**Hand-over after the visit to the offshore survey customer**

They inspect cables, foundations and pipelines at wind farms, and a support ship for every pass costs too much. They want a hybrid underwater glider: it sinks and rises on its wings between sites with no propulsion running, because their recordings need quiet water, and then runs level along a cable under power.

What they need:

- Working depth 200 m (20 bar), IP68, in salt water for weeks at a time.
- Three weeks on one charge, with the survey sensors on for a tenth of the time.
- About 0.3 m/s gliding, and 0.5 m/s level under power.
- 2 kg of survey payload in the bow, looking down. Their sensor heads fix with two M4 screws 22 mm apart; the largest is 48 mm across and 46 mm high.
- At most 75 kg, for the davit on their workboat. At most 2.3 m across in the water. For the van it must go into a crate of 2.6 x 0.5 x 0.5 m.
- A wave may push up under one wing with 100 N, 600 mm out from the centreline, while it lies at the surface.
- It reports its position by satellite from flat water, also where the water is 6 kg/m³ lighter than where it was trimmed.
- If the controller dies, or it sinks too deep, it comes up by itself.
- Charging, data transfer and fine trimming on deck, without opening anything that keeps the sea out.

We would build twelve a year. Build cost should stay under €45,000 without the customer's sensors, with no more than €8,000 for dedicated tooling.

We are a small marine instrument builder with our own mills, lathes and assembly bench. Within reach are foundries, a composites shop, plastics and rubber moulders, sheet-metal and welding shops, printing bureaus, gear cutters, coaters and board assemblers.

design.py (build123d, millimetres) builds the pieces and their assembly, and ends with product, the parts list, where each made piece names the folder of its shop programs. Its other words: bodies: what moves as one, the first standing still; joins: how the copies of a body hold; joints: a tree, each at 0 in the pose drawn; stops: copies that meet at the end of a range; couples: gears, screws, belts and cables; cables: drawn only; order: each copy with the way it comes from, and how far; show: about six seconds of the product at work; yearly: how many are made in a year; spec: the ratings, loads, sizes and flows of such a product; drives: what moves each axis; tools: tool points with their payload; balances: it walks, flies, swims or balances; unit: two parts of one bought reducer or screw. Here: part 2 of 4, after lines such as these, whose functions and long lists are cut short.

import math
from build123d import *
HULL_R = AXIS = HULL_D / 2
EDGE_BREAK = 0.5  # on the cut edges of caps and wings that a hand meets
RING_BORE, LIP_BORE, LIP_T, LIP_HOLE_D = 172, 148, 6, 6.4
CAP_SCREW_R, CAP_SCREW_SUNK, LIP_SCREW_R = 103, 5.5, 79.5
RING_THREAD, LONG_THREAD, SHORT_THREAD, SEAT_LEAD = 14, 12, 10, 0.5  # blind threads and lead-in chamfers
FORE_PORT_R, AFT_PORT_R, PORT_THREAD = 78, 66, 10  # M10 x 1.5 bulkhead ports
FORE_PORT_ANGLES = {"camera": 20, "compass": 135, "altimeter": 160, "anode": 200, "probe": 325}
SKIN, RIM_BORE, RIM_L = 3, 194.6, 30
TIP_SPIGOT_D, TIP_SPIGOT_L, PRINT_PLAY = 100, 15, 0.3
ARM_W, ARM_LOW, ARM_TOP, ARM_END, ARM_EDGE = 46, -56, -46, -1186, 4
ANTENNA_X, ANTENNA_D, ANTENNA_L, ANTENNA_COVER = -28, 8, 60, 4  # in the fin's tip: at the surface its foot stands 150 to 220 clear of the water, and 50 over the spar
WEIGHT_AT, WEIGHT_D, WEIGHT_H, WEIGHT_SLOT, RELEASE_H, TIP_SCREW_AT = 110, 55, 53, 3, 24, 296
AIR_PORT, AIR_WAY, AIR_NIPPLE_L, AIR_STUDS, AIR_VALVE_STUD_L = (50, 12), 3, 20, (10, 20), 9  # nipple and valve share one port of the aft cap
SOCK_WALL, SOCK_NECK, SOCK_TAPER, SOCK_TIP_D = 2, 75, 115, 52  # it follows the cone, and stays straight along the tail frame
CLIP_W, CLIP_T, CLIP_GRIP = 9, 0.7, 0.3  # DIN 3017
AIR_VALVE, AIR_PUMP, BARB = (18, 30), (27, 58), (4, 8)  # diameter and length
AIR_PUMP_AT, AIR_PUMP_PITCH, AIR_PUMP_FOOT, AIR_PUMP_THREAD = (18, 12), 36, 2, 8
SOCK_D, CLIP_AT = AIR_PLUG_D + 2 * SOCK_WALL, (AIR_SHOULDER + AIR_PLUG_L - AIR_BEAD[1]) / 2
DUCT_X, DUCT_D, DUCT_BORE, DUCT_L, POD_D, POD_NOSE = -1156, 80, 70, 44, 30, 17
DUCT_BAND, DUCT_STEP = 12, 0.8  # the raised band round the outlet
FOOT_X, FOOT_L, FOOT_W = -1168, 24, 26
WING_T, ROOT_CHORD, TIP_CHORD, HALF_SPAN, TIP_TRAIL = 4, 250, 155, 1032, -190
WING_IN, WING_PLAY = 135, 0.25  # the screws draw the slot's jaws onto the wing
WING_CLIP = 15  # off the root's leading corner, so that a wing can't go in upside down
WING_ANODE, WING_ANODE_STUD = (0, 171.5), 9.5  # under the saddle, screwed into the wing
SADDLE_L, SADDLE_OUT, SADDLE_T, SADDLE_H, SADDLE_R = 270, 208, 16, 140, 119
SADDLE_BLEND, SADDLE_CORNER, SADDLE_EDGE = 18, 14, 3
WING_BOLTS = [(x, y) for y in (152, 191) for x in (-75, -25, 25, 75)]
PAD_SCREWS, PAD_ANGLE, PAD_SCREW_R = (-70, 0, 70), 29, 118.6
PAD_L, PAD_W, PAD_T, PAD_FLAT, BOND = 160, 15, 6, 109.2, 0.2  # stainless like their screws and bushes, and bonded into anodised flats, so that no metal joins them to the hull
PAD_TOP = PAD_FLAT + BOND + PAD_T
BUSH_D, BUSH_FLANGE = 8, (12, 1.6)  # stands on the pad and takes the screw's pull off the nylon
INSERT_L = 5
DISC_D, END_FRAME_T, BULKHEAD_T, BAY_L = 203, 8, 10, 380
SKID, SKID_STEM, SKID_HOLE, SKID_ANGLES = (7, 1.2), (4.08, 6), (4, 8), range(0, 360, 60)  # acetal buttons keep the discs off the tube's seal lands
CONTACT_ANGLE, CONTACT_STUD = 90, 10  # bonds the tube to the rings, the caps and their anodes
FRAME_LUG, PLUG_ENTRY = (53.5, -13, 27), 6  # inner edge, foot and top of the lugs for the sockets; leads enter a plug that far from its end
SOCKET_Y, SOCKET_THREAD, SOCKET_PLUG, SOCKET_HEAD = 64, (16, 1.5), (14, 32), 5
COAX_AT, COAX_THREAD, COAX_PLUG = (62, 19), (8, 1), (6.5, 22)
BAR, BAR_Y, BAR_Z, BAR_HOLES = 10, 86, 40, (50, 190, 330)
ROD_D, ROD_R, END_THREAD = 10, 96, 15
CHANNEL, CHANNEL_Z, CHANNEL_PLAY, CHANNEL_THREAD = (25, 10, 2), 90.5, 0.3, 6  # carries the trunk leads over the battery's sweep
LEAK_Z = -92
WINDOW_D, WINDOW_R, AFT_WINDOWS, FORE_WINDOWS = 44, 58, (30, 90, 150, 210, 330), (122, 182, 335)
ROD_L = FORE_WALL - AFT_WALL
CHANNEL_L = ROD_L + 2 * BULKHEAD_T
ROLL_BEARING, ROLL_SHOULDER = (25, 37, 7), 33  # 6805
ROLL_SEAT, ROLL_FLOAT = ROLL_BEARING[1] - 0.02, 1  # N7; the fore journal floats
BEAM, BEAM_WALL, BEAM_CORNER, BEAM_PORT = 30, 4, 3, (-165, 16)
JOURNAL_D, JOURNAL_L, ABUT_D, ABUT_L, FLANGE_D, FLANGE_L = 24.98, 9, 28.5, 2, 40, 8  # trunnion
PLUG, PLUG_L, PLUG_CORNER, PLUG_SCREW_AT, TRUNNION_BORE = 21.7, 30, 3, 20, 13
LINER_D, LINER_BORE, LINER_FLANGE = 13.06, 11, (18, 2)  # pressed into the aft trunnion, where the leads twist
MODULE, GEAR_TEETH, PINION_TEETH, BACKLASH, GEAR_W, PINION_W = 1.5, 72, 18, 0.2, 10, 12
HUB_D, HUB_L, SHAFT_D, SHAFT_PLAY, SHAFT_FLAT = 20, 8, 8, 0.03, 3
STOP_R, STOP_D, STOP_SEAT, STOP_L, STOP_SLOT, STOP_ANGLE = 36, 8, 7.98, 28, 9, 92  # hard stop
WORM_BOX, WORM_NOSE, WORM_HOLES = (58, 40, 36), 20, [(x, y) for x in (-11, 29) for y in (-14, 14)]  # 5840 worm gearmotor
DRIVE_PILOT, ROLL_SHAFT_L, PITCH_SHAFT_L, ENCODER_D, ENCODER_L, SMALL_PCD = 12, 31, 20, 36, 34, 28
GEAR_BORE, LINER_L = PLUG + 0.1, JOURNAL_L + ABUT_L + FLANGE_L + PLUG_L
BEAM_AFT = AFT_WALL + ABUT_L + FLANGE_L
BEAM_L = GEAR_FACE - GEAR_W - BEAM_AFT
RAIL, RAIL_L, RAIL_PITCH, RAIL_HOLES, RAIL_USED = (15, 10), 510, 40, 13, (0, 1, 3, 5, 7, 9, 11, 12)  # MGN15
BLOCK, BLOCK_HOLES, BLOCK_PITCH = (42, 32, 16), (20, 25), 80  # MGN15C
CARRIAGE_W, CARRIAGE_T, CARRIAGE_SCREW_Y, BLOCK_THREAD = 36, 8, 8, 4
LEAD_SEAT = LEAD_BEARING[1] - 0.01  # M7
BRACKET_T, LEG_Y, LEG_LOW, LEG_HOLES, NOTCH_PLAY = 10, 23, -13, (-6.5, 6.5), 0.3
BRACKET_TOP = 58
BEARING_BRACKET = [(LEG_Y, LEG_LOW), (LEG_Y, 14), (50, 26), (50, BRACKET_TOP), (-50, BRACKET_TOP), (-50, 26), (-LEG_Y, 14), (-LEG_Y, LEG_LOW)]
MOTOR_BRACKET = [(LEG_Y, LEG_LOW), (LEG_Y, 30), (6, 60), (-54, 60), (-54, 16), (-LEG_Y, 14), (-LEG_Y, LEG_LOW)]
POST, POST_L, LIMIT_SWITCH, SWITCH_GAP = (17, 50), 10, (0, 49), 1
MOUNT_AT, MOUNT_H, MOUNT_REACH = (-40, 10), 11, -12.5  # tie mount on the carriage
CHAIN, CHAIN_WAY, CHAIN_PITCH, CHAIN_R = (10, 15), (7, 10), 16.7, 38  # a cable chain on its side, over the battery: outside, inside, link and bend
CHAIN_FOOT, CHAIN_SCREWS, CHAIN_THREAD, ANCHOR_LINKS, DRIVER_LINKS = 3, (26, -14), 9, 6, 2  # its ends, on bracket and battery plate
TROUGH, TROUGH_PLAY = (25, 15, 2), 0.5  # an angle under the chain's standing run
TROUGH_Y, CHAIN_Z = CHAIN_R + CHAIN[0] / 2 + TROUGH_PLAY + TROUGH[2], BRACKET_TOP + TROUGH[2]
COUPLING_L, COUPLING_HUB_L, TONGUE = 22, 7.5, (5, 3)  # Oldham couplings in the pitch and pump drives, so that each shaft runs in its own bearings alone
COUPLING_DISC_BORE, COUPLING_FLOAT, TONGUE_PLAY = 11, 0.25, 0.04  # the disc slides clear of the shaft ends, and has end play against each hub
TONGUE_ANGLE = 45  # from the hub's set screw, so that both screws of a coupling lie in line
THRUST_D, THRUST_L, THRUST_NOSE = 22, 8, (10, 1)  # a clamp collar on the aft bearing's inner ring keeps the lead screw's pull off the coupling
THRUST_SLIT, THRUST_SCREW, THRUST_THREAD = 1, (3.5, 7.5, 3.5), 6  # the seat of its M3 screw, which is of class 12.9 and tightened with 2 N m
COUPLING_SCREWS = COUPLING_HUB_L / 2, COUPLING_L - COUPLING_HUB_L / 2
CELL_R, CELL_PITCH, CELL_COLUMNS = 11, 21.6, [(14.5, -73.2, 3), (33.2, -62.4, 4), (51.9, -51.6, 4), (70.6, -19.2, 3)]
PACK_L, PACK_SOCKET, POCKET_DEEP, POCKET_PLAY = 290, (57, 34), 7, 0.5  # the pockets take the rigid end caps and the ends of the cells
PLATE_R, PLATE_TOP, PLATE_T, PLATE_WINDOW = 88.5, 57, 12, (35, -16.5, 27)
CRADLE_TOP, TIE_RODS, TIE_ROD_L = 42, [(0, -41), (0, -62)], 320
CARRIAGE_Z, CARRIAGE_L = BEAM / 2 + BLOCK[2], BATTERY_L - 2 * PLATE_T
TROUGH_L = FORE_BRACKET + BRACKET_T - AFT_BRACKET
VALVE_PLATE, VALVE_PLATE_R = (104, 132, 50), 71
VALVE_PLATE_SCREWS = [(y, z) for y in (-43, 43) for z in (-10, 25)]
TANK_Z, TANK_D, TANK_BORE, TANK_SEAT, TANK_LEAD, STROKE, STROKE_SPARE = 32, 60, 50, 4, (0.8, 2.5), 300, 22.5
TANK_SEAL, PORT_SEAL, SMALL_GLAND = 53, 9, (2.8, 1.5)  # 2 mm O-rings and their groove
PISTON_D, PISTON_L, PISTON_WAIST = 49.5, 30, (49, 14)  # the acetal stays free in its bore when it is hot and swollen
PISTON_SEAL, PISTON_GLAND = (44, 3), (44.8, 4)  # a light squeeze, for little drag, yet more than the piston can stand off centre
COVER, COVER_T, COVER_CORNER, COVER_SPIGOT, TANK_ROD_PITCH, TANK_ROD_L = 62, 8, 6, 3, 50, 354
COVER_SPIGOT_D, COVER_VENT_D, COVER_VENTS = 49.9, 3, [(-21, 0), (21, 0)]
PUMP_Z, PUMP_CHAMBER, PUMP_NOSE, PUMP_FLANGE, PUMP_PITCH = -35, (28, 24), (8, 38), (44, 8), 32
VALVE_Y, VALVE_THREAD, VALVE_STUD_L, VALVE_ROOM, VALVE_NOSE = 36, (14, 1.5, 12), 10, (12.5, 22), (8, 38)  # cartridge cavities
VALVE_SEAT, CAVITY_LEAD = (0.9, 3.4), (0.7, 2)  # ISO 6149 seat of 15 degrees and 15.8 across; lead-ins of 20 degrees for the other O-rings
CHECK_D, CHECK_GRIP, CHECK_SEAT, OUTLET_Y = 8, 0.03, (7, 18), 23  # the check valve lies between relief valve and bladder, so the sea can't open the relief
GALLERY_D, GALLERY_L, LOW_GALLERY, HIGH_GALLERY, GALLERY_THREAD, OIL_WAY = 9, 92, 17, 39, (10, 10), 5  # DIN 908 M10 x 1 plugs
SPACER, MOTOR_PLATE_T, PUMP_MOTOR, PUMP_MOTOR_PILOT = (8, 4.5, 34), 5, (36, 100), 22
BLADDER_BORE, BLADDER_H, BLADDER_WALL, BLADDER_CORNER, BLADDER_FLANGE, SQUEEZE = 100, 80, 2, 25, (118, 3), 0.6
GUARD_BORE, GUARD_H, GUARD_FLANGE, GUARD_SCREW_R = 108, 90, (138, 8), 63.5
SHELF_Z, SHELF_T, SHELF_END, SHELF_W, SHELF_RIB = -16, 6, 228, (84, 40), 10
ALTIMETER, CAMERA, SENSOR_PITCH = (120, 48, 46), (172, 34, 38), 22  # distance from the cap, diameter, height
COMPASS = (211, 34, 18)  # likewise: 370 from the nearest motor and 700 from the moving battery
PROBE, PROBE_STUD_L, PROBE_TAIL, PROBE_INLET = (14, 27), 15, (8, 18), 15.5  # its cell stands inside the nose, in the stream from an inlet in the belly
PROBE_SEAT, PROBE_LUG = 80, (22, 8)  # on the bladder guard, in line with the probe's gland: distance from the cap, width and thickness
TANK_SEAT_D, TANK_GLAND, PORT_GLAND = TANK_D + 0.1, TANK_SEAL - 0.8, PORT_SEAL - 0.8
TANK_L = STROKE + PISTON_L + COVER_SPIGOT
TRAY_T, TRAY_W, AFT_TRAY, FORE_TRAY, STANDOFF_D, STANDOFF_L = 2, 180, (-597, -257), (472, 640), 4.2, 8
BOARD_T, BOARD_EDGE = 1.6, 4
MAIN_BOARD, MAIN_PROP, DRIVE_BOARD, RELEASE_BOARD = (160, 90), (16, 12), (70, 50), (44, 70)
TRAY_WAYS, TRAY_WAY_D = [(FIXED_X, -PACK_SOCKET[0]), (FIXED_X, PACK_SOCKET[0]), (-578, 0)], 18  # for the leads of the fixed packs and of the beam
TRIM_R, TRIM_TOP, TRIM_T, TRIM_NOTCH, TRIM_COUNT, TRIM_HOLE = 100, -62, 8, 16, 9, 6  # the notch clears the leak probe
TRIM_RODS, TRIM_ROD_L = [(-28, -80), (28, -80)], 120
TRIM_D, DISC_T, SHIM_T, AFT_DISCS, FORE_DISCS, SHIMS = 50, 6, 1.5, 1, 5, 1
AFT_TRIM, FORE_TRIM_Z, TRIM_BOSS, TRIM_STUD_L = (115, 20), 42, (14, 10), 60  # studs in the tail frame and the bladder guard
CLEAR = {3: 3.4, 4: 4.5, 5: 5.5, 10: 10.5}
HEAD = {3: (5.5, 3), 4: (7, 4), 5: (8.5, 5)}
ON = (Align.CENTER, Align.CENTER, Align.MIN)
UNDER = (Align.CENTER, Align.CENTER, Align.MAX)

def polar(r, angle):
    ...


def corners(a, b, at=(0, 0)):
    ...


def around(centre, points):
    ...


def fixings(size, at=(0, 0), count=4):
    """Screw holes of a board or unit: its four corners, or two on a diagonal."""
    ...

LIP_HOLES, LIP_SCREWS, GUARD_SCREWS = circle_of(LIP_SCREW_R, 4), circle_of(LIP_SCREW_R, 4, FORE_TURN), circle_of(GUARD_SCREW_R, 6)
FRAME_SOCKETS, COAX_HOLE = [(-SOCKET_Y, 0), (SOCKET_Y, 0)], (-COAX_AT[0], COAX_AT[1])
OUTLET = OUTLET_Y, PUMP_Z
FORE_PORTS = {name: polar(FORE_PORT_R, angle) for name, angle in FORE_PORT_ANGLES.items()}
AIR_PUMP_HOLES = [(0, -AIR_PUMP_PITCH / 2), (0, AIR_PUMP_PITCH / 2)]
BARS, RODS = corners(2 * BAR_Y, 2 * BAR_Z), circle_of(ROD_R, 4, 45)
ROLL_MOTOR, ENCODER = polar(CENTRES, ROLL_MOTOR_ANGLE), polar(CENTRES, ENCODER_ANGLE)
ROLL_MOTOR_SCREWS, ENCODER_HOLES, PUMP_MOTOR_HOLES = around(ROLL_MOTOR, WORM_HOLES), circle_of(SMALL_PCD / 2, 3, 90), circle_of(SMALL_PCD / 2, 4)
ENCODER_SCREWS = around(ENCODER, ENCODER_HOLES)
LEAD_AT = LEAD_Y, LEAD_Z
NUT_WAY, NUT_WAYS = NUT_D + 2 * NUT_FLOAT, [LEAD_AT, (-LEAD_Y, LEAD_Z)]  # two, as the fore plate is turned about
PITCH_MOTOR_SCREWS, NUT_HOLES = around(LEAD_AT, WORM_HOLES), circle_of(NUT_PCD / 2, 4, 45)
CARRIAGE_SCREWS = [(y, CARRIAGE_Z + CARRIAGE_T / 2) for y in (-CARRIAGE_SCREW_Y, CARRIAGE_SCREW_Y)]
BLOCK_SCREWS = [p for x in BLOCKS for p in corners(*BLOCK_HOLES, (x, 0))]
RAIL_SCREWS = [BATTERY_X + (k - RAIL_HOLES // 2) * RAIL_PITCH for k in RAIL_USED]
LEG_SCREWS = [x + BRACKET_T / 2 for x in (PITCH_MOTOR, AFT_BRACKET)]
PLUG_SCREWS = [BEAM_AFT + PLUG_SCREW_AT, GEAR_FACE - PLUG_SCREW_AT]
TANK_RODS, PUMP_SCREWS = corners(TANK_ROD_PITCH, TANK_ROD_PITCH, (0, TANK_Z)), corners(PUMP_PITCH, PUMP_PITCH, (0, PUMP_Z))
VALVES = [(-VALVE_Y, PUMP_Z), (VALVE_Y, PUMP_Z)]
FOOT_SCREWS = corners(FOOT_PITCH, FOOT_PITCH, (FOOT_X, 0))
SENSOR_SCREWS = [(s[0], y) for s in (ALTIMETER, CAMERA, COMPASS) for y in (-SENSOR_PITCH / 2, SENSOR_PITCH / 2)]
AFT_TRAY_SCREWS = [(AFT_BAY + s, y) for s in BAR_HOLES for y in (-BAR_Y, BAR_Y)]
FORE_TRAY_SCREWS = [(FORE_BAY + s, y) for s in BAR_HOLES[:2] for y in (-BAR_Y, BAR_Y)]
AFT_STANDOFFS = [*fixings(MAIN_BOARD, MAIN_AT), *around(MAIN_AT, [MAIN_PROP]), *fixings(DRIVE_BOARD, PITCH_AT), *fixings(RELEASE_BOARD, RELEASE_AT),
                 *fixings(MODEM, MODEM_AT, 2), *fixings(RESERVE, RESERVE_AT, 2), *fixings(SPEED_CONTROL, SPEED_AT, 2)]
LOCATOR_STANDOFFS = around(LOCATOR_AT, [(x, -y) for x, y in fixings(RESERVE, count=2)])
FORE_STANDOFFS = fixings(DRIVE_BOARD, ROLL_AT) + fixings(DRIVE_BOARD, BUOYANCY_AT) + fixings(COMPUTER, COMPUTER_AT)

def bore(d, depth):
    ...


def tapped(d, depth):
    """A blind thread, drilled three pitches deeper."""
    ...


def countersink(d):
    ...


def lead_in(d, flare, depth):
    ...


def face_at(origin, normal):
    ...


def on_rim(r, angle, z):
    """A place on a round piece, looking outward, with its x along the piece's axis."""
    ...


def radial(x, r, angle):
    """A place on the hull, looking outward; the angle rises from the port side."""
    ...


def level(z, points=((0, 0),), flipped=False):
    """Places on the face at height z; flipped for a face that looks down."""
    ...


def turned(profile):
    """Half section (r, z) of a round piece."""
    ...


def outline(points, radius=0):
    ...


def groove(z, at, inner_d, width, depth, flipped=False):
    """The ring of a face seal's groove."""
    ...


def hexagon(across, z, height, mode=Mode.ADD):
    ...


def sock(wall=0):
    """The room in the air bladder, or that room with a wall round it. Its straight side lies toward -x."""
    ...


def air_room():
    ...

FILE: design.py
def make_air_bladder():
    with BuildPart() as bladder:
        add(sock(SOCK_WALL))
        add(air_room(), mode=Mode.SUBTRACT)
    return bladder.part


# Wings

def wing_shape():
    half = ROOT_CHORD / 2
    with BuildSketch() as shape:
        add(outline([(half - WING_CLIP, WING_IN), (half, WING_IN + WING_CLIP), (half, SADDLE_OUT), (TIP_TRAIL + TIP_CHORD, HALF_SPAN), (TIP_TRAIL, HALF_SPAN), (-half, SADDLE_OUT), (-half, WING_IN)], 2))
        with Locations(*WING_BOLTS):
            Circle(CLEAR[4] / 2, mode=Mode.SUBTRACT)
    return shape.sketch


def make_wing():
    with BuildPart() as wing:
        extrude(wing_shape(), WING_T, dir=(0, 0, 1))
        chamfer([edge for side in wing.faces().filter_by(Plane.XY) for edge in side.outer_wire().edges()], EDGE_BREAK)
        with level(WING_T, [WING_ANODE]):
            bore(5, WING_T)
    return wing.part


def pad_pocket():
    """Section of the upper pad's pocket. Its outer wall lies along y, so that the saddle goes on and off over the bonded pads."""
    half = PAD_W / 2 + PRINT_PLAY
    foot, inner, outer = (Vector(r, side).rotate(Axis.Z, PAD_ANGLE) for r, side in ((HULL_R - PAD_T, -half), (PAD_TOP, -half), (PAD_TOP, half)))
    return outline([foot, inner, outer, outer - Vector(2 * PAD_T, 0)])


def make_saddle():
    half = ROOT_CHORD / 2 + PRINT_PLAY
    with BuildPart() as saddle:
        with BuildSketch(Plane.YZ) as section:
            Circle(SADDLE_R)
            Rectangle(SADDLE_OUT, SADDLE_T, align=(Align.MIN, Align.CENTER))
            fillet([v for v in section.vertices() if v.X < SADDLE_R and abs(abs(v.Y) - SADDLE_T / 2) < 0.01], SADDLE_BLEND)
        extrude(amount=SADDLE_L, both=True)
        with BuildSketch(Plane.XZ):
            RectangleRounded(SADDLE_L, SADDLE_H, SADDLE_CORNER)
        extrude(amount=-SADDLE_OUT, mode=Mode.INTERSECT)
        fillet([e for e in saddle.edges() if 1 < e.bounding_box().min.Y < SADDLE_OUT - 1 and (e.bounding_box().size.X < SADDLE_L / 2 or abs(e.center().Z) > SADDLE_H / 2 - 1)], SADDLE_EDGE)
        Cylinder(HULL_R, 2 * SADDLE_L, rotation=(0, 90, 0), mode=Mode.SUBTRACT)
        slot = outline([(half - WING_CLIP, WING_IN), (half, WING_IN + WING_CLIP), (half, HALF_SPAN), (-half, HALF_SPAN), (-half, WING_IN)])
        extrude(slot, WING_T / 2 + WING_PLAY, both=True, mode=Mode.SUBTRACT)
        with level(SADDLE_T / 2, WING_BOLTS):
            bore(5, INSERT_L)
            bore(CLEAR[4], SADDLE_T)
        with level(-SADDLE_T / 2, WING_BOLTS, flipped=True):
            countersink(4)
        with level(-SADDLE_T / 2, [WING_ANODE], flipped=True):
            bore(CLEAR[5], SADDLE_T / 2)
        with BuildSketch(Plane.YZ):
            add(pad_pocket())
            mirror(about=Plane.XZ)
        extrude(amount=PAD_L / 2 + PRINT_PLAY, both=True, mode=Mode.SUBTRACT)
        for angle in (-PAD_ANGLE, PAD_ANGLE):
            with Locations(*[radial(x, PAD_SCREW_R, angle) for x in PAD_SCREWS]):
                bore(BUSH_D + PRINT_PLAY, PAD_T)
                Cylinder(BUSH_FLANGE[0] / 2 + PRINT_PLAY, 2 * BUSH_FLANGE[1], mode=Mode.SUBTRACT)
    return saddle.part


def make_starboard_saddle():
    with BuildPart() as saddle:
        mirror(make_saddle(), about=Plane.XZ)
    return saddle.part


def make_saddle_bush():
    with BuildPart() as bush:
        Cylinder(BUSH_D / 2, PAD_SCREW_R - PAD_TOP, align=UNDER)
        Cylinder(BUSH_FLANGE[0] / 2, BUSH_FLANGE[1], align=UNDER)
        bore(CLEAR[4], PAD_T)
        countersink(4)
    return bush.part


def make_saddle_pad():
    with BuildPart() as pad:
        Box(PAD_L, PAD_W, PAD_T, align=UNDER)
        with level(0, [(x, 0) for x in PAD_SCREWS]):
            bore(4, PAD_T)
    return pad.part


# Chassis. Plates are built as seen from the bow: x to port, y up, z forward.

def skid_holes(thickness):
    with Locations(*[on_rim(DISC_D / 2, angle, thickness / 2) for angle in SKID_ANGLES]):
        bore(*SKID_HOLE)


def end_frame_shape():
    edge, foot, top = FRAME_LUG
    with BuildSketch() as shape:
        Circle(DISC_D / 2)
        Circle(LIP_BORE / 2, mode=Mode.SUBTRACT)
        with Locations(*[(s * (edge + LIP_SCREW_R) / 2, (foot + top) / 2) for s in (-1, 1)]):
            RectangleRounded(LIP_SCREW_R - edge, top - foot, 3)
    return shape.sketch


def make_end_frame():
    with BuildPart() as frame:
        extrude(end_frame_shape(), END_FRAME_T)
        for d, places in ((5, LIP_SCREWS + TRIM_RODS + [(0, LEAK_Z)]), (SOCKET_THREAD[0], FRAME_SOCKETS), (COAX_THREAD[0], [COAX_HOLE])):
            with level(END_FRAME_T, places):
                bore(d, END_FRAME_T)
        with level(END_FRAME_T, BARS):
            bore(CLEAR[5], END_FRAME_T)
            countersink(5)
        skid_holes(END_FRAME_T)
        with Locations(on_rim(DISC_D / 2, CONTACT_ANGLE, END_FRAME_T / 2)):
            tapped(4, CONTACT_STUD + 2)
    return frame.part


def bulkhead_shape(windows):
    with BuildSketch() as shape:
        Circle(DISC_D / 2)
        Circle(ROLL_SHOULDER / 2, mode=Mode.SUBTRACT)
        with Locations((0, CHANNEL_Z)):
            Rectangle(CHANNEL[0] + 2 * CHANNEL_PLAY, CHANNEL[0], align=(Align.CENTER, Align.MIN), mode=Mode.SUBTRACT)
        with Locations(*[polar(WINDOW_R, angle) for angle in windows]):
            Circle(WINDOW_D / 2, mode=Mode.SUBTRACT)
    return shape.sketch


def bearing_seat(z, depth, flipped=False):
    with level(z, flipped=flipped):
        bore(ROLL_SEAT, depth)
        lead_in(ROLL_SEAT, SEAT_LEAD, SEAT_LEAD)


def bulkhead_rim():
    skid_holes(BULKHEAD_T)
    with Locations(on_rim(CHANNEL_Z, 90, BULKHEAD_T / 2)):
        tapped(3, CHANNEL_THREAD)


def make_aft_bulkhead():
    with BuildPart() as bulkhead:
        extrude(bulkhead_shape(AFT_WINDOWS), BULKHEAD_T)
        bearing_seat(BULKHEAD_T, ROLL_BEARING[2])
        with level(BULKHEAD_T, BARS + RODS):
            bore(CLEAR[5], BULKHEAD_T)
        with level(BULKHEAD_T, TIE_RODS):
            bore(5, BULKHEAD_T)
        bulkhead_rim()
    return bulkhead.part


def make_fore_bulkhead():
    with BuildPart() as bulkhead:
        extrude(bulkhead_shape(FORE_WINDOWS), BULKHEAD_T)
        bearing_seat(0, ROLL_BEARING[2] + ROLL_FLOAT, flipped=True)
        for d, places in ((CLEAR[5], BARS + RODS), (CLEAR[4], ROLL_MOTOR_SCREWS), (CLEAR[3], ENCODER_SCREWS), (DRIVE_PILOT, [ROLL_MOTOR, ENCODER]), (STOP_SEAT, [(0, STOP_R)])):
            with level(BULKHEAD_T, places):
                bore(d, BULKHEAD_T)
        bulkhead_rim()
    return bulkhead.part


def tapped_ends(length):
    with Locations(face_at((length, 0, 0), (1, 0, 0)), face_at((0, 0, 0), (-1, 0, 0))):
        tapped(5, END_THREAD)


def make_bay_bar():
    with BuildPart() as bar:
        with BuildSketch(Plane.YZ):
            Rectangle(BAR, BAR)
        extrude(amount=BAY_L)
        tapped_ends(BAY_L)
        with level(BAR / 2, [(x, 0) for x in BAR_HOLES]):
            bore(4, BAR)
    return bar.part


def make_chassis_rod():
    with BuildPart() as rod:
        with BuildSketch(Plane.YZ):
            Circle(ROD_D / 2)
        extrude(amount=ROD_L)
        tapped_ends(ROD_L)
    return rod.part


def make_trunk_channel():
    width, height, wall = CHANNEL
    with BuildPart() as channel:
        with BuildSketch(Plane.YZ):
            Rectangle(width, height, align=(Align.CENTER, Align.MIN))
            with Locations((0, wall)):
                Rectangle(width - 2 * wall, height, align=(Align.CENTER, Align.MIN), mode=Mode.SUBTRACT)
        extrude(amount=CHANNEL_L)
        with level(wall, [(BULKHEAD_T / 2, 0), (CHANNEL_L - BULKHEAD_T / 2, 0)]):
            bore(CLEAR[3], wall)
    return channel.part


def tray_shape(span, screws):
    with BuildSketch() as shape:
        with Locations((sum(span) / 2, 0)):
            RectangleRounded(span[1] - span[0], TRAY_W, 5)
        with Locations(*screws):
            Circle(CLEAR[4] / 2, mode=Mode.SUBTRACT)
    return shape.sketch


def aft_tray_shape():
    with BuildSketch() as shape:
        add(tray_shape(AFT_TRAY, AFT_TRAY_SCREWS))
        with Locations(*TRAY_WAYS):
            Circle(TRAY_WAY_D / 2, mode=Mode.SUBTRACT)
    return shape.sketch


def fore_tray_shape():
    return tray_shape(FORE_TRAY, FORE_TRAY_SCREWS)


def drilled_tray(shape, standoffs):
    with BuildPart() as tray:
        extrude(shape, TRAY_T)
        with level(TRAY_T, standoffs):
            bore(STANDOFF_D, TRAY_T)
    return tray.part


def make_aft_tray():
    return drilled_tray(aft_tray_shape(), AFT_STANDOFFS + LOCATOR_STANDOFFS)


def make_fore_tray():
    return drilled_tray(fore_tray_shape(), FORE_STANDOFFS)

def make_trim_plate():
    with BuildPart() as plate:
        with BuildSketch() as shape:
            Circle(TRIM_R)
            split(bisect_by=Plane.XZ.offset(-TRIM_TOP), keep=Keep.TOP)
            with Locations((0, -TRIM_R)):
                RectangleRounded(TRIM_NOTCH, 2 * TRIM_NOTCH, 4, mode=Mode.SUBTRACT)
            fillet(shape.vertices().group_by(Axis.Y)[-1], 3)
            with Locations(*TRIM_RODS):
                Circle(TRIM_HOLE / 2, mode=Mode.SUBTRACT)
        extrude(amount=TRIM_T)
    return plate.part


def trim_ring(thickness):
    with BuildPart() as ring:
        with BuildSketch():
            Circle(TRIM_D / 2)
            Circle(TRIM_HOLE / 2, mode=Mode.SUBTRACT)
        extrude(amount=thickness)
    return ring.part


def make_trim_disc():
    return trim_ring(DISC_T)


def make_trim_shim():
    return trim_ring(SHIM_T)


def bare_board(size, *props):
    with BuildPart() as board:
        with BuildSketch():
            RectangleRounded(*size, 3)
            with Locations(*fixings(size), *props):
                Circle(3.2 / 2, mode=Mode.SUBTRACT)
        extrude(amount=BOARD_T)
    return board.part


def make_main_board():
    return bare_board(MAIN_BOARD, MAIN_PROP)


def make_drive_board():
    return bare_board(DRIVE_BOARD)


def make_release_board():
    return bare_board(RELEASE_BOARD)


# Roll axis

def make_beam():
    inner = BEAM - 2 * BEAM_WALL
    with BuildPart() as beam:
        with BuildSketch(Plane.YZ):
            RectangleRounded(BEAM, BEAM, BEAM_CORNER)
            Rectangle(inner, inner, mode=Mode.SUBTRACT)
        extrude(amount=BEAM_L)
        with level(BEAM / 2, [(x - BEAM_AFT, 0) for x in RAIL_SCREWS]):
            bore(3, BEAM_WALL)
        for d, stations in ((4, LEG_SCREWS), (CLEAR[4], PLUG_SCREWS)):
            with Locations(*[face_at((x - BEAM_AFT, s * BEAM / 2, z), (0, s, 0)) for x in stations for s in (-1, 1) for z in LEG_HOLES]):
                bore(d, BEAM_WALL)
        with Locations(face_at((BEAM_PORT[0] - BEAM_AFT, BEAM / 2, 0), (0, 1, 0))):
            bore(BEAM_PORT[1], BEAM_WALL)
    return beam.part


def make_trunnion():
    r, shoulder = JOURNAL_D / 2, FLANGE_L + ABUT_L
    end = shoulder + JOURNAL_L
    with BuildPart() as trunnion:
        revolve(turned([(0, 0), (FLANGE_D / 2, 0), (FLANGE_D / 2, FLANGE_L), (ABUT_D / 2, FLANGE_L), (ABUT_D / 2, shoulder), (r, shoulder), (r, end - 0.8), (r - 0.8, end), (0, end)]), Axis.Z)
        with BuildSketch():
            RectangleRounded(PLUG, PLUG, PLUG_CORNER)
        extrude(amount=-PLUG_L)
        chamfer(trunnion.edges().group_by(Axis.Z)[0], SEAT_LEAD)
        with level(end):
            bore(TRUNNION_BORE, end + PLUG_L)
        with Locations(*[face_at((PLUG / 2, z, -PLUG_SCREW_AT), (1, 0, 0)) for z in LEG_HOLES]):
            bore(4, PLUG)
    return trunnion.part


def make_cable_liner():
    """z = 0 is the end of the journal."""
    r, inner, (flange, thick) = LINER_D / 2, LINER_BORE / 2, LINER_FLANGE
    with BuildPart() as liner:
        revolve(turned([(inner + 0.3, -LINER_L), (r - 0.3, -LINER_L), (r, 1 - LINER_L), (r, 0), (flange / 2, 0), (flange / 2, thick), (inner + thick, thick), (inner, 0),
                        (inner, 1 - LINER_L)]), Axis.Z)
    return liner.part


def gear_shape(teeth):
    """Involute spur teeth of 20 degrees, the first one on +x."""
    pitch_r, angle = MODULE * teeth / 2, math.radians(20)
    base, root, tip = pitch_r * math.cos(angle), pitch_r - 1.25 * MODULE, pitch_r + MODULE

    def half(r):
        roll = math.acos(min(base / r, 1))
        return math.degrees((math.pi * MODULE / 2 - BACKLASH) / (2 * pitch_r) + math.tan(angle) - angle - math.tan(roll) + roll)

    flank = (root, (root + tip) / 2, tip)
    with BuildSketch() as shape:
        with BuildLine():
            for k in range(teeth):
                middle, step = 360 * k / teeth, 360 / teeth
                for side in (-1, 1):
                    ThreePointArc(*[polar(r, middle + side * half(r)) for r in flank])
                ThreePointArc(*[polar(tip, middle + side * half(tip)) for side in (-1, 0, 1)])
                ThreePointArc(*[polar(root, middle + a) for a in (half(root), step / 2, step - half(root))])
        make_face()
    return shape.sketch


def stop_slot():
    with BuildSketch() as slot:
        SlotArc(Edge.make_circle(STOP_R, start_angle=90 - STOP_ANGLE, end_angle=90 + STOP_ANGLE), STOP_SLOT)
    return slot.sketch


def make_roll_gear():
    with BuildPart() as gear:
        with BuildSketch():
            add(gear_shape(GEAR_TEETH))
            RectangleRounded(GEAR_BORE, GEAR_BORE, PLUG_CORNER, mode=Mode.SUBTRACT)
            add(stop_slot(), mode=Mode.SUBTRACT)
        extrude(amount=GEAR_W)
    return gear.part


def set_screw_holes(*heights):
    with Locations(*[face_at((HUB_D / 2, 0, z), (1, 0, 0)) for z in heights]):
        bore(4, HUB_D / 2)


def make_pinion():
    with BuildPart() as pinion:
        extrude(gear_shape(PINION_TEETH), PINION_W, dir=(0, 0, 1))
        with level(PINION_W):
            Cylinder(HUB_D / 2, HUB_L, align=ON)
        with level(PINION_W + HUB_L):
            bore(SHAFT_D, PINION_W + HUB_L)
        set_screw_holes(PINION_W + HUB_L / 2)
    return pinion.part


# Pitch axis

def bracket_shape(points):
    """A plate that straddles the beam."""
    with BuildSketch() as shape:
        add(outline(points, 3))
        with Locations((0, BEAM / 2)):
            RectangleRounded(BEAM + NOTCH_PLAY, 2 * BEAM, BEAM_CORNER - 0.5, align=(Align.CENTER, Align.MAX), mode=Mode.SUBTRACT)
    return shape.sketch


def leg_holes():
    with Locations(*[face_at((LEG_Y, z, BRACKET_T / 2), (1, 0, 0)) for z in LEG_HOLES]):
        bore(CLEAR[4], 2 * LEG_Y)


def make_bearing_bracket():
    with BuildPart() as bracket:
        extrude(bracket_shape(BEARING_BRACKET), BRACKET_T, dir=(0, 0, 1))
        with level(BRACKET_T, [LEAD_AT]):
            bore(LEAD_SEAT, BRACKET_T)
        with level(BRACKET_T, [POST]):
            bore(4, BRACKET_T)
        with Locations(face_at((CHAIN_SCREWS[0], BRACKET_TOP, BRACKET_T / 2), (0, 1, 0))):
            tapped(4, CHAIN_THREAD)
        leg_holes()
    return bracket.part


def make_motor_bracket():
    with BuildPart() as bracket:
        extrude(bracket_shape(MOTOR_BRACKET), BRACKET_T, dir=(0, 0, 1))
        with level(BRACKET_T, [LEAD_AT]):
            bore(DRIVE_PILOT, BRACKET_T)
        with level(BRACKET_T, PITCH_MOTOR_SCREWS):
            bore(CLEAR[4], BRACKET_T)
        leg_holes()
    return bracket.part


def make_chain_trough():
    width, height, wall = TROUGH
    with BuildPart() as trough:
        with BuildSketch(Plane.YZ):
            Polygon((0, 0), (width, 0), (width, wall), (wall, wall), (wall, height), (0, height), align=None)
        extrude(amount=TROUGH_L)
        with level(wall, [(x, TROUGH_Y - CHAIN_SCREWS[0]) for x in (BRACKET_T / 2, TROUGH_L - BRACKET_T / 2)]):
            bore(CLEAR[4], wall)
    return trough.part


def make_carriage():
    with BuildPart() as carriage:
        Box(CARRIAGE_L, CARRIAGE_W, CARRIAGE_T, align=ON)
        with level(CARRIAGE_T, BLOCK_SCREWS):
            bore(HEAD[3][0] + 1, HEAD[3][1])
            bore(CLEAR[3], CARRIAGE_T)
        with level(CARRIAGE_T, [MOUNT_AT]):
            bore(4, CARRIAGE_T)
        with Locations(*[face_at((s * CARRIAGE_L / 2, y, CARRIAGE_T / 2), (s, 0, 0)) for s in (-1, 1) for y, _ in CARRIAGE_SCREWS]):
            tapped(4, SHORT_THREAD)
    return carriage.part


def column_ends():
    """Lowest and highest cell of each column of a pack."""
    return [(y, z) for y, z, _ in CELL_COLUMNS], [(y, z + (count - 1) * CELL_PITCH) for y, z, count in CELL_COLUMNS]


def pack_pocket():
    """The seat of a pair of packs."""
    low, high = column_ends()
    side = [low[0], low[2], low[3], high[3], high[1], (high[1][0], high[0][1])]
    with BuildSketch() as pocket:
        add(outline(side + [(-y, z) for y, z in side[::-1]]))
        offset(amount=CELL_R + POCKET_PLAY)
        fillet([v for v in pocket.vertices() if abs(v.X) < high[1][0] - 1 and low[0][1] < v.Y < 0], BEAM_CORNER)
    return pocket.sketch


def battery_plate_shape():
    width, low, high = PLATE_WINDOW
    with BuildSketch() as shape:
        Circle(PLATE_R)
        with Locations((0, PLATE_TOP)):
            Rectangle(2 * PLATE_R, PLATE_R, align=(Align.CENTER, Align.MIN), mode=Mode.SUBTRACT)
        with Locations((0, (low + high) / 2)):
            RectangleRounded(width, high - low, 3, mode=Mode.SUBTRACT)
    return shape.sketch


def pack_seat():
    extrude(Plane.XY.offset(PLATE_T) * pack_pocket(), POCKET_DEEP, dir=(0, 0, -1), mode=Mode.SUBTRACT)
    with level(PLATE_T, TIE_RODS):
        bore(CLEAR[5], PLATE_T)


def make_battery_plate():
    with BuildPart() as plate:
        extrude(battery_plate_shape(), PLATE_T)
        pack_seat()
        for d, places in ((NUT_WAY, NUT_WAYS), (4, around(LEAD_AT, NUT_HOLES)), (CLEAR[4], CARRIAGE_SCREWS), (8, [LIMIT_SWITCH])):
            with level(PLATE_T, places):
                bore(d, PLATE_T)
        with Locations(face_at((CHAIN_SCREWS[1], PLATE_TOP, PLATE_T / 2), (0, 1, 0))):
            tapped(4, CHAIN_THREAD)
    return plate.part


def cradle_shape():
    width, low, _ = PLATE_WINDOW
    with BuildSketch() as shape:
        Circle(PLATE_R)
        with Locations((0, CRADLE_TOP)):
            Rectangle(2 * PLATE_R, PLATE_R, align=(Align.CENTER, Align.MIN), mode=Mode.SUBTRACT)
        with Locations(*BARS):
            Rectangle(BAR + 0.8, BAR + 0.8, mode=Mode.SUBTRACT)
        RectangleRounded(2 * BAR_Y + BAR, 2 * BAR_Z - BAR - 0.8, 2)  # lugs between the bay bars
        with Locations((0, low)):
            RectangleRounded(width, PLATE_R, 3, align=(Align.CENTER, Align.MIN), mode=Mode.SUBTRACT)
    return shape.sketch


def make_battery_cradle():
    with BuildPart() as cradle:
        extrude(cradle_shape(), PLATE_T)
        pack_seat()
    return cradle.part


# Buoyancy engine

def valve_plate_shape():
    with BuildSketch() as shape:
        Rectangle(*VALVE_PLATE[:2])
        Circle(VALVE_PLATE_R, mode=Mode.INTERSECT)
    return shape.sketch


def make_valve_plate():
    width, height, thick = VALVE_PLATE
    with BuildPart() as plate:
        extrude(valve_plate_shape(), thick)
        with level(0, [(0, TANK_Z)], flipped=True):
            bore(TANK_SEAT_D, TANK_SEAT)
            bore(OIL_WAY, LOW_GALLERY)
        groove(TANK_SEAT, (0, TANK_Z), TANK_GLAND, *SMALL_GLAND, flipped=True)
        with level(0, [(0, PUMP_Z)], flipped=True):
            bore(*PUMP_CHAMBER)
            bore(*PUMP_NOSE)
            lead_in(PUMP_CHAMBER[0], *CAVITY_LEAD)
        with level(PUMP_CHAMBER[1], [(0, PUMP_Z)], flipped=True):
            lead_in(PUMP_NOSE[0], *CAVITY_LEAD)
        with level(thick, [OUTLET]):
            bore(OIL_WAY, thick - HIGH_GALLERY)
        groove(thick, OUTLET, PORT_GLAND, *SMALL_GLAND)
        with level(0, VALVES, flipped=True):
            bore(VALVE_THREAD[0], VALVE_THREAD[2])
            bore(*VALVE_ROOM)
            bore(*VALVE_NOSE)
            lead_in(VALVE_THREAD[0], *VALVE_SEAT)
        with level(VALVE_ROOM[1], VALVES, flipped=True):
            lead_in(VALVE_NOSE[0], *CAVITY_LEAD)
        with level(0, TANK_RODS + PUMP_SCREWS, flipped=True):
            tapped(4, SHORT_THREAD)
        with level(thick, VALVE_PLATE_SCREWS):
            bore(CLEAR[5], thick)
        with Locations(face_at((-width / 2, PUMP_Z, LOW_GALLERY), (-1, 0, 0))):  # reservoir side: the waists of all three cartridges
            bore(GALLERY_D, GALLERY_L)
            bore(*GALLERY_THREAD)
        with Locations(face_at((-width / 2, PUMP_Z, HIGH_GALLERY), (-1, 0, 0))):  # pump side: the noses of pump and relief valve
            bore(GALLERY_D, (width + PUMP_NOSE[0]) / 2)
            bore(*GALLERY_THREAD)
        with Locations(face_at((width / 2, PUMP_Z, HIGH_GALLERY), (1, 0, 0))):  # sea side: the solenoid's nose, the outlet, and the check valve's seat
            bore(GALLERY_D, width / 2 - CHECK_SEAT[1])
            bore(CHECK_D, width / 2 - CHECK_SEAT[0])
            bore(OIL_WAY, width / 2)
            bore(*GALLERY_THREAD)
        with Locations(face_at((0, height / 2, LOW_GALLERY), (0, 1, 0))):  # suction line and filler
            bore(GALLERY_D, height / 2 - PUMP_Z)
            bore(*GALLERY_THREAD)
    return plate.part


def make_reservoir():
    # Both mouths have a lead-in of 18 degrees for the piston's O-ring (ISO 3601-2), with its edges polished round: the tube fits either way
    r, inner = TANK_D / 2, TANK_BORE / 2
    end = [(inner, TANK_LEAD[1]), (inner + TANK_LEAD[0], 0), (r - 0.5, 0), (r, 0.5)]
    with BuildPart() as tank:
        revolve(turned([*end, *[(a, TANK_L - z) for a, z in end[::-1]]]), Axis.Z)
    return tank.part


def make_piston():
    r, (root, gland), (waist, span), middle = PISTON_D / 2, PISTON_GLAND, PISTON_WAIST, PISTON_L / 2
    half = [(r - 1, 0), (r, 1), (r, middle - span / 2), (waist / 2, middle - span / 2), (waist / 2, middle - gland / 2), (root / 2, middle - gland / 2)]
    with BuildPart() as piston:
        revolve(turned([(0, 0), *half, *[(a, PISTON_L - z) for a, z in half[::-1]], (0, PISTON_L)]), Axis.Z)
        with level(0, flipped=True):
            tapped(4, SHORT_THREAD)
    return piston.part


def make_reservoir_cover():
    with BuildPart() as cover:
        with BuildSketch():
            RectangleRounded(COVER, COVER, COVER_CORNER)
        extrude(amount=COVER_T)
        with level(COVER_T):
            Cylinder(COVER_SPIGOT_D / 2, COVER_SPIGOT, align=ON)
        chamfer(cover.edges().group_by(Axis.Z)[-1], SEAT_LEAD)
        for d, places in ((10, [(0, 0)]), (COVER_VENT_D, COVER_VENTS), (CLEAR[4], corners(TANK_ROD_PITCH, TANK_ROD_PITCH))):
            with level(COVER_T + COVER_SPIGOT, places):
                bore(d, COVER_T + COVER_SPIGOT)
    return cover.part


def make_motor_plate():
    with BuildPart() as plate:
        with BuildSketch():
            RectangleRounded(PUMP_FLANGE[0], PUMP_FLANGE[0], 5)
            Circle(PUMP_MOTOR_PILOT / 2, mode=Mode.SUBTRACT)
        extrude(amount=MOTOR_PLATE_T)
        for d, places in ((CLEAR[3], PUMP_MOTOR_HOLES), (CLEAR[4], corners(PUMP_PITCH, PUMP_PITCH))):
            with level(MOTOR_PLATE_T, places):
                bore(d, MOTOR_PLATE_T)
    return plate.part


def make_pump_spacer():
    with BuildPart() as spacer:
        with BuildSketch():
            Circle(SPACER[0] / 2)
            Circle(SPACER[1] / 2, mode=Mode.SUBTRACT)
        extrude(amount=SPACER[2])
    return spacer.part


def dome(d, height, corner):
    with BuildPart() as body:
        Cylinder(d / 2, height, align=ON)
        fillet(body.edges().group_by(Axis.Z)[-1], corner)
    return body.part


def make_bladder():
    with BuildPart() as bladder:
        add(dome(BLADDER_BORE + 2 * BLADDER_WALL, BLADDER_H + BLADDER_WALL, BLADDER_CORNER + BLADDER_WALL))
        Cylinder(BLADDER_FLANGE[0] / 2, BLADDER_FLANGE[1], align=ON)
        add(dome(BLADDER_BORE, BLADDER_H, BLADDER_CORNER), mode=Mode.SUBTRACT)
    return bladder.part


def make_bladder_guard():
    root = GUARD_H - 1
    with BuildPart() as guard:
        add(dome(GUARD_BORE + 2 * SKIN, GUARD_H, 10))
        Cylinder(GUARD_FLANGE[0] / 2, GUARD_FLANGE[1], align=ON)
        with BuildSketch(Plane.XZ.offset(-SHELF_Z)):  # sensor shelf
            add(outline([(-SHELF_W[0] / 2, root), (SHELF_W[0] / 2, root), (SHELF_W[1] / 2, SHELF_END), (-SHELF_W[1] / 2, SHELF_END)]))
        extrude(amount=SHELF_T, dir=(0, 1, 0))
        for s in (-1, 1):
            with BuildSketch(Plane.YZ.offset(s * (SHELF_W[1] / 2 - 2))):
                Polygon((SHELF_Z + 1, root), (SHELF_RIB, root), (SHELF_Z + 1, SHELF_END - 10), align=None)
            extrude(amount=SKIN / 2, both=True)
        with BuildSketch(Plane.XY.offset(PROBE_SEAT)):  # the conductivity probe's lug
            with Locations(polar(FORE_PORT_R / 2, FORE_PORT_ANGLES["probe"])):
                SlotCenterToCenter(FORE_PORT_R, PROBE_LUG[0], rotation=FORE_PORT_ANGLES["probe"])
        extrude(amount=-PROBE_LUG[1])
        with level(PROBE_SEAT, [FORE_PORTS["probe"]]):
            bore(CLEAR[PORT_THREAD], PROBE_LUG[1])
        with level(GUARD_H + TRIM_BOSS[1], [(0, FORE_TRIM_Z)]):
            Cylinder(TRIM_BOSS[0] / 2, TRIM_BOSS[1] + 2, align=UNDER)
            bore(6, TRIM_BOSS[1] + 1)
        add(dome(GUARD_BORE, GUARD_H - 4, 7), mode=Mode.SUBTRACT)
        with level(0, flipped=True):
            bore(BLADDER_FLANGE[0] + 1, BLADDER_FLANGE[1] - SQUEEZE)
        with level(GUARD_FLANGE[1], GUARD_SCREWS):
            bore(CLEAR[4], GUARD_FLANGE[1])
        with Locations(*[face_at((*polar(GUARD_BORE / 2 + 5, a), z), (*polar(1, a), 0)) for a in range(30, 390, 60) for z in (28, 60)]):  # flood holes
            bore(18, 12)
        for d, places in ((CLEAR[4], SENSOR_SCREWS), (10, [(sensor[0], 0) for sensor in (ALTIMETER, CAMERA, COMPASS)])):
            with Locations(*[face_at((y, SHELF_Z + SHELF_T, x), (0, 1, 0)) for x, y in places]):
                bore(d, SHELF_T)
    return guard.part


# Bought units, to their catalogue sizes

def make_thruster():
    """Duct, struts, nose cone, stator and foot; z points aft from the inlet."""
    r, inner, pod = DUCT_D / 2, DUCT_BORE / 2, POD_D / 2
    with BuildPart() as thruster:
        with BuildSketch(Plane.XZ):
            with BuildLine():
                ThreePointArc((r - 0.5, 2), (r - 2.5, 0), (r - 4.3, 2))
                Polyline((r - 4.3, 2), (inner, 12), (inner, DUCT_L - 10), (r - 2.5, DUCT_L), (r, DUCT_L), (r, DUCT_L - DUCT_BAND), (r - DUCT_STEP, DUCT_L - DUCT_BAND - 1))
                ThreePointArc((r - DUCT_STEP, DUCT_L - DUCT_BAND - 1), (r - 1, DUCT_L / 2), (r - 0.5, 2))
            make_face()
            with BuildLine():
                ThreePointArc((0, -POD_NOSE), (5, 2 - POD_NOSE), (8, 6 - POD_NOSE))
                Polyline((8, 6 - POD_NOSE), (pod, 3), (pod, 12), (8, 12), (8, 30), (10, 30), (10, 34), (0, 34), (0, -POD_NOSE))
            make_face()
        revolve(axis=Axis.Z)
        with level(6):
            for angle in (45, 135):
                Box(DUCT_BORE + 4, 3, 9, rotation=(0, 0, angle))
        with Locations((0, ARM_TOP, DUCT_X - FOOT_X)):
            Box(FOOT_W, -ARM_TOP - inner - 2, FOOT_L, align=(Align.CENTER, Align.MIN, Align.CENTER))
        with Locations(*[face_at((y, ARM_TOP, DUCT_X - x), (0, -1, 0)) for x, y in FOOT_SCREWS]):
            bore(3, 6.5)
    return thruster.part


def make_propeller():
    """The motor's bell with three blades of 60 mm pitch."""
    pod, tip = POD_D / 2, DUCT_BORE / 2 - 1
    with BuildPart() as blade:
        for r, chord in ((pod - 3, 14), (24, 27), (tip + 1, 23)):
            with BuildSketch(Plane.YZ.offset(r)):
                with Locations((0, 25)):
                    Rectangle(chord, 1.6, rotation=math.degrees(math.atan(60 / (2 * math.pi * r))))
        loft()
        Cylinder(tip, DUCT_L, align=ON, mode=Mode.INTERSECT)
    with BuildPart() as propeller:
        revolve(turned([(0, 34.05), (10.05, 34.05), (10.05, 29.95), (8.05, 29.95), (8.05, 12.1), (pod, 12.1), (pod, 38), (9, 48), (0, 50)]), Axis.Z)
        for angle in (30, 150, 270):
            add(blade.part, rotation=(0, 0, angle))
    return propeller.part


def make_shaft(length, buried=10):
    """An 8 mm output shaft with a flat toward +x."""
    with BuildPart() as shaft:
        with level(-buried):
            Cylinder((SHAFT_D - SHAFT_PLAY) / 2, length + buried, align=ON)
        chamfer(shaft.edges().group_by(Axis.Z)[-1], 0.5)
        with Locations((SHAFT_FLAT, 0, length)):
            Box(2, SHAFT_D, min(length - 2, 20), align=(Align.MIN, Align.CENTER, Align.MAX), mode=Mode.SUBTRACT)
    return shaft.part


def make_coupling():
    """One hub of an Oldham coupling; z = 0 is its back."""
    with BuildPart() as hub:
        Cylinder(HUB_D / 2, COUPLING_HUB_L, align=ON)
        chamfer(hub.edges().group_by(Axis.Z)[0], SEAT_LEAD)
        with BuildSketch(Plane.XY.offset(COUPLING_HUB_L)):
            Circle(HUB_D / 2)
            Rectangle(2 * HUB_D, TONGUE[0], rotation=TONGUE_ANGLE, mode=Mode.INTERSECT)
        extrude(amount=TONGUE[1])
        Hole(SHAFT_D / 2)
        with level(0, flipped=True):
            lead_in(SHAFT_D, SEAT_LEAD, SEAT_LEAD)
        set_screw_holes(COUPLING_SCREWS[0])
    return hub.part


def make_coupling_disc():
    """It slides on both hubs' tongues, in slots that cross; z = 0 is its middle."""
    thick = COUPLING_L - 2 * (COUPLING_HUB_L + COUPLING_FLOAT)
    with BuildPart() as disc:
        Cylinder(HUB_D / 2, thick)
        Hole(COUPLING_DISC_BORE / 2)
        for side in (-1, 1):
            with level(side * (thick - TONGUE[1]) / 2):
                Box(2 * HUB_D, TONGUE[0] + TONGUE_PLAY, TONGUE[1], rotation=(0, 0, -side * TONGUE_ANGLE), mode=Mode.SUBTRACT)
    return disc.part


def make_thrust_collar():
    """A clamp collar, slit toward +y, with a nose for a bearing's inner ring."""
    nose, step = THRUST_NOSE
    with BuildPart() as collar:
        Cylinder(THRUST_D / 2, THRUST_L - step, align=ON)
        Cylinder(nose / 2, THRUST_L, align=ON)
        Hole(SHAFT_D / 2)
        Box(THRUST_SLIT, THRUST_D, THRUST_L, align=(Align.CENTER, Align.MIN, Align.MIN), mode=Mode.SUBTRACT)
        with Locations(face_at(THRUST_SCREW, (1, 0, 0))):
            Cylinder((HEAD[3][0] + 0.3) / 2, THRUST_D / 2, align=ON, mode=Mode.SUBTRACT)
            bore(CLEAR[3], THRUST_SCREW[0])
            bore(3, THRUST_D)
    return collar.part


def drive_face(pilot, holes, thread):
    """Pilot, shaft bore and tapped holes of a motor or encoder whose face is z = 0."""
    Cylinder((pilot - 0.05) / 2, 2, align=ON)
    with level(2):
        bore(SHAFT_D + 0.02, 12.05)
    with level(0, holes):
        bore(thread, 8)


def make_worm_motor():
    length, width, height = WORM_BOX
    with BuildPart() as motor:
        with BuildSketch():
            with Locations((length / 2 - WORM_NOSE, 0)):
                RectangleRounded(length, width, 5)
        extrude(amount=-height)
        with Locations(face_at((length - WORM_NOSE, 0, -height / 2), (1, 0, 0))):
            Cylinder(15.5, 52, align=ON)
            Cylinder(13, 58, align=ON)
        drive_face(DRIVE_PILOT, WORM_HOLES, 4)
    return motor.part


def make_encoder():
    with BuildPart() as encoder:
        Cylinder(ENCODER_D / 2, ENCODER_L, align=UNDER)
        chamfer(encoder.edges().group_by(Axis.Z)[0], 2)
        drive_face(DRIVE_PILOT, ENCODER_HOLES, 3)
    return encoder.part


def make_pump_motor():
    r, length = PUMP_MOTOR[0] / 2, PUMP_MOTOR[1]
    with BuildPart() as motor:
        revolve(turned([(0, 0), (r, 0), (r, -34), (r - 1, -34), (r - 1, -36), (r, -36), (r, 8 - length), (r - 3, 8 - length), (r - 3, -length), (0, -length)]), Axis.Z)
        drive_face(PUMP_MOTOR_PILOT, PUMP_MOTOR_HOLES, 3)
    return motor.part


def make_pump():
    """A cartridge: inlet at its waist, outlet at its nose; z = 0 is the seat of its flange."""
    (chamber, deep), (nose, reach), (side, thick) = PUMP_CHAMBER, PUMP_NOSE, PUMP_FLANGE
    with BuildPart() as pump:
        with BuildSketch():
            RectangleRounded(side, side, 5)
            with Locations(*corners(PUMP_PITCH, PUMP_PITCH)):
                Circle(CLEAR[4] / 2, mode=Mode.SUBTRACT)
        extrude(amount=-thick)
        revolve(turned([(0, 0), (chamber / 2 - 0.02, 0), (chamber / 2 - 0.02, 8), (chamber / 2 - 4, 10), (chamber / 2 - 4, deep - 2), (nose / 2 - 0.02, deep - 2),
                        (nose / 2 - 0.02, reach - 6), (0, reach - 6)]), Axis.Z)
        with level(-thick, flipped=True):
            bore(SHAFT_D + 0.02, 10.05)
    return pump.part


def make_valve(body_d, body_l):
    """A screw-in cartridge: one port at its waist, one at its nose."""
    with BuildPart() as valve:
        revolve(turned([(0, -body_l), (body_d / 2, -body_l), (body_d / 2, -7), (VALVE_THREAD[0] / 2, -7), (VALVE_THREAD[0] / 2, VALVE_STUD_L), (4, VALVE_STUD_L), (4, 20),
                        (VALVE_NOSE[0] / 2 - 0.02, 20), (VALVE_NOSE[0] / 2 - 0.02, 32), (0, 32)]), Axis.Z)
        hexagon(17, -7, 7)
    return valve.part


def make_fitting(thread, length, across, head, body=(0, 0), way=0):
    """Anything that screws in by a hexagon: its thread points to -z, and a round body may stand on the hexagon."""
    with BuildPart() as fitting:
        Cylinder(thread / 2, length, align=UNDER)
        hexagon(across, 0, head)
        if body[0]:
            with level(head):
                Cylinder(body[0] / 2, body[1], align=ON)
            chamfer(fitting.edges().group_by(Axis.Z)[-1], 1)
        if way:
            with level(head + body[1]):
                bore(way, head + body[1] + length)
    return fitting.part

def make_frame_socket(thread, across, plug):
    """A panel socket whose hexagon stands inside an end frame, with the cap's plug on its far end."""
    with BuildPart() as socket:
        add(make_fitting(thread, END_FRAME_T, across, SOCKET_HEAD))
        with level(-END_FRAME_T):
            Cylinder(plug[0] / 2, plug[1], align=UNDER)
        chamfer(socket.edges().group_by(Axis.Z)[0], 1)
    return socket.part


def make_probe():
    with BuildPart() as probe:
        add(make_fitting(PORT_THREAD, PROBE_STUD_L, 14, 8, PROBE))
        with level(-PROBE_STUD_L):  # its wet-mate plug
            Cylinder(PROBE_TAIL[0] / 2, PROBE_TAIL[1], align=UNDER)
        with level(PROBE[1]):  # the open cell
            Box(PROBE[0], 6, 10, mode=Mode.SUBTRACT)
    return probe.part


def make_air_nipple():
    with BuildPart() as nipple:
        hexagon(14, 0, AIR_NIPPLE_L)
        with level(AIR_NIPPLE_L + AIR_STUDS[1]):
            Cylinder(PORT_THREAD / 2, AIR_NIPPLE_L + sum(AIR_STUDS), align=UNDER)
            bore(AIR_WAY, AIR_NIPPLE_L + sum(AIR_STUDS))
    return nipple.part


def make_air_valve():
    with BuildPart() as valve:
        add(make_fitting(PORT_THREAD, AIR_VALVE_STUD_L, 17, 6, (AIR_VALVE[0], AIR_VALVE[1] - 6)))
        Cylinder(BARB[0] / 2, AIR_VALVE[1] + BARB[1], align=ON)
    return valve.part


def make_air_pump():
    with BuildPart() as pump:
        with BuildSketch():
            SlotCenterToCenter(AIR_PUMP_PITCH, 10, rotation=90)
            with Locations(*AIR_PUMP_HOLES):
                Circle(CLEAR[3] / 2, mode=Mode.SUBTRACT)
        extrude(amount=AIR_PUMP_FOOT)
        Cylinder(AIR_PUMP[0] / 2, AIR_PUMP[1], align=ON)
        chamfer(pump.edges().group_by(Axis.Z)[-1], 2)
        Cylinder(BARB[0] / 2, AIR_PUMP[1] + BARB[1], align=ON)
    return pump.part


def make_hose_clip():
    """The band as drawn tight, with its worm toward +y."""
    r = SOCK_D / 2 - CLIP_GRIP
    with BuildPart() as clip:
        Cylinder(r + CLIP_T, CLIP_W)
        with Locations((0, r + 4, 0)):
            Box(14, 10, CLIP_W + 3)
            Cylinder(3.5, 24, rotation=(0, 90, 0))
        Hole(r)
    return clip.part


def make_skid():
    with BuildPart() as skid:
        Cylinder(SKID[0] / 2, SKID[1], align=ON)
        Cylinder(SKID_STEM[0] / 2, SKID_STEM[1], align=UNDER)
        chamfer(skid.edges().group_by(Axis.Z)[-1], 0.8)
    return skid.part


def make_chain_end(links, y, drop, seat):
    """An end bracket and the links that stay straight. It starts at the origin; its foot lies on a seat of that thickness and is screwed down y to the side."""
    (width, height), length, side = CHAIN, links * CHAIN_PITCH, math.copysign(5, y)
    with BuildPart() as end:
        Box(length, width, height, align=(Align.MIN, Align.CENTER, Align.MIN))
        with level(height / 2, [(k * CHAIN_PITCH, width / 2) for k in range(1, links)] + [(k * CHAIN_PITCH, -width / 2) for k in range(1, links)]):
            Box(1, 1, height, mode=Mode.SUBTRACT)
        with level(-drop, [(0, y / 2)]):
            Box(seat, abs(y + 2 * side), CHAIN_FOOT, align=(Align.MIN, Align.CENTER, Align.MIN))
        if drop:  # a lip over the seat's edge
            with level(0, [(seat, y / 2)]):
                Box(2, abs(y + 2 * side), 2 * drop, align=(Align.MIN, Align.CENTER, Align.MAX))
        with level(height / 2):
            Box(2 * length, *CHAIN_WAY, mode=Mode.SUBTRACT)
        with level(CHAIN_FOOT - drop, [(seat / 2, y)]):
            bore(CLEAR[4], CHAIN_FOOT)
    return end.part


def make_gallery_plug():
    with BuildPart() as plug:
        Cylinder(GALLERY_THREAD[0] / 2, 8, align=UNDER)
        Cylinder(7, 3, align=ON)
        hexagon(5, -2, 5, Mode.SUBTRACT)
    return plug.part


def make_release():
    with BuildPart() as release:
        Cylinder(10, RELEASE_H - 8, align=UNDER)
        hexagon(17, -RELEASE_H, 8)
        with level(10):
            Cylinder(3, RELEASE_H + 20, align=UNDER)
    return release.part


def make_wire_sensor():
    with BuildPart() as sensor:
        with BuildSketch():
            RectangleRounded(36, 36, 6)
        extrude(amount=32)
        Cylinder(5, 7, align=UNDER)
        with level(-7, flipped=True):
            bore(2, 12)
    return sensor.part


def make_limit_switch():
    with BuildPart() as switch:
        with level(POST_L - SWITCH_GAP):
            Cylinder(4, 30, align=UNDER)
        hexagon(13, 0, 3)
    return switch.part


def make_wet_sensor(size):
    _, d, height = size
    with BuildPart() as sensor:
        Cylinder(d / 2, height, align=UNDER)
        fillet(sensor.edges().group_by(Axis.Z)[0], 4)
        Cylinder(4.5, SHELF_T + 2, align=ON)
        with level(0, [(0, -SENSOR_PITCH / 2), (0, SENSOR_PITCH / 2)]):
            bore(4, 8)
    return sensor.part


def make_antenna():
    with BuildPart() as antenna:
        Cylinder(ANTENNA_D / 2, ANTENNA_L, align=ON)
        chamfer(antenna.edges().group_by(Axis.Z)[-1], SEAT_LEAD)
    return antenna.part


def make_unit(size, count):
    """A cased electronic unit on its base plate."""
    length, width, height = size
    with BuildPart() as unit:
        with BuildSketch():
            RectangleRounded(length, width, 3)
            with Locations(*fixings(size, count=count)):
                Circle(3.2 / 2, mode=Mode.SUBTRACT)
        extrude(amount=BOARD_T)
        with BuildSketch():
            RectangleRounded(*((length - 18, width - 2) if length > width else (length - 2, width - 18)), 2)
        extrude(amount=height)
    return unit.part


def make_pack(length):
    low, high = column_ends()
    with BuildPart() as pack:
        with BuildSketch():
            add(outline(low + high[:0:-1] + [(high[1][0], high[1][1] - CELL_PITCH), high[0]]))
            with Locations(*[(y, z + k * CELL_PITCH) for y, z, count in CELL_COLUMNS for k in range(count)]):
                Circle(CELL_R)
        extrude(amount=length / 2, both=True)
        with Locations(PACK_SOCKET):  # XT60 socket
            Box(9, 20, 17, align=(Align.CENTER, Align.MAX, Align.CENTER))
    return pack.part


def rail_section(play=0):
    width, height = RAIL
    with BuildSketch(Plane.YZ) as section:
        Rectangle(width + 2 * play, height + play, align=(Align.CENTER, Align.MIN))
        with Locations((-width / 2, 7), (width / 2, 7)):
            Circle(1.4 - play, mode=Mode.SUBTRACT)
    return section.sketch


def make_rail():
    with BuildPart() as rail:
        extrude(rail_section(), RAIL_L / 2, both=True)
        with level(RAIL[1], [((k - RAIL_HOLES // 2) * RAIL_PITCH, 0) for k in range(RAIL_HOLES)]):
            bore(6, 4.5)
            bore(3.5, RAIL[1])
    return rail.part


def make_rail_block():
    with BuildPart() as block:
        with level(BLOCK[2]):
            Box(*BLOCK[:2], 12, align=UNDER)
        extrude(rail_section(0.03), BLOCK[0], both=True, mode=Mode.SUBTRACT)
        with level(BLOCK[2], corners(*BLOCK_HOLES)):
            bore(3, BLOCK_THREAD)
    return block.part
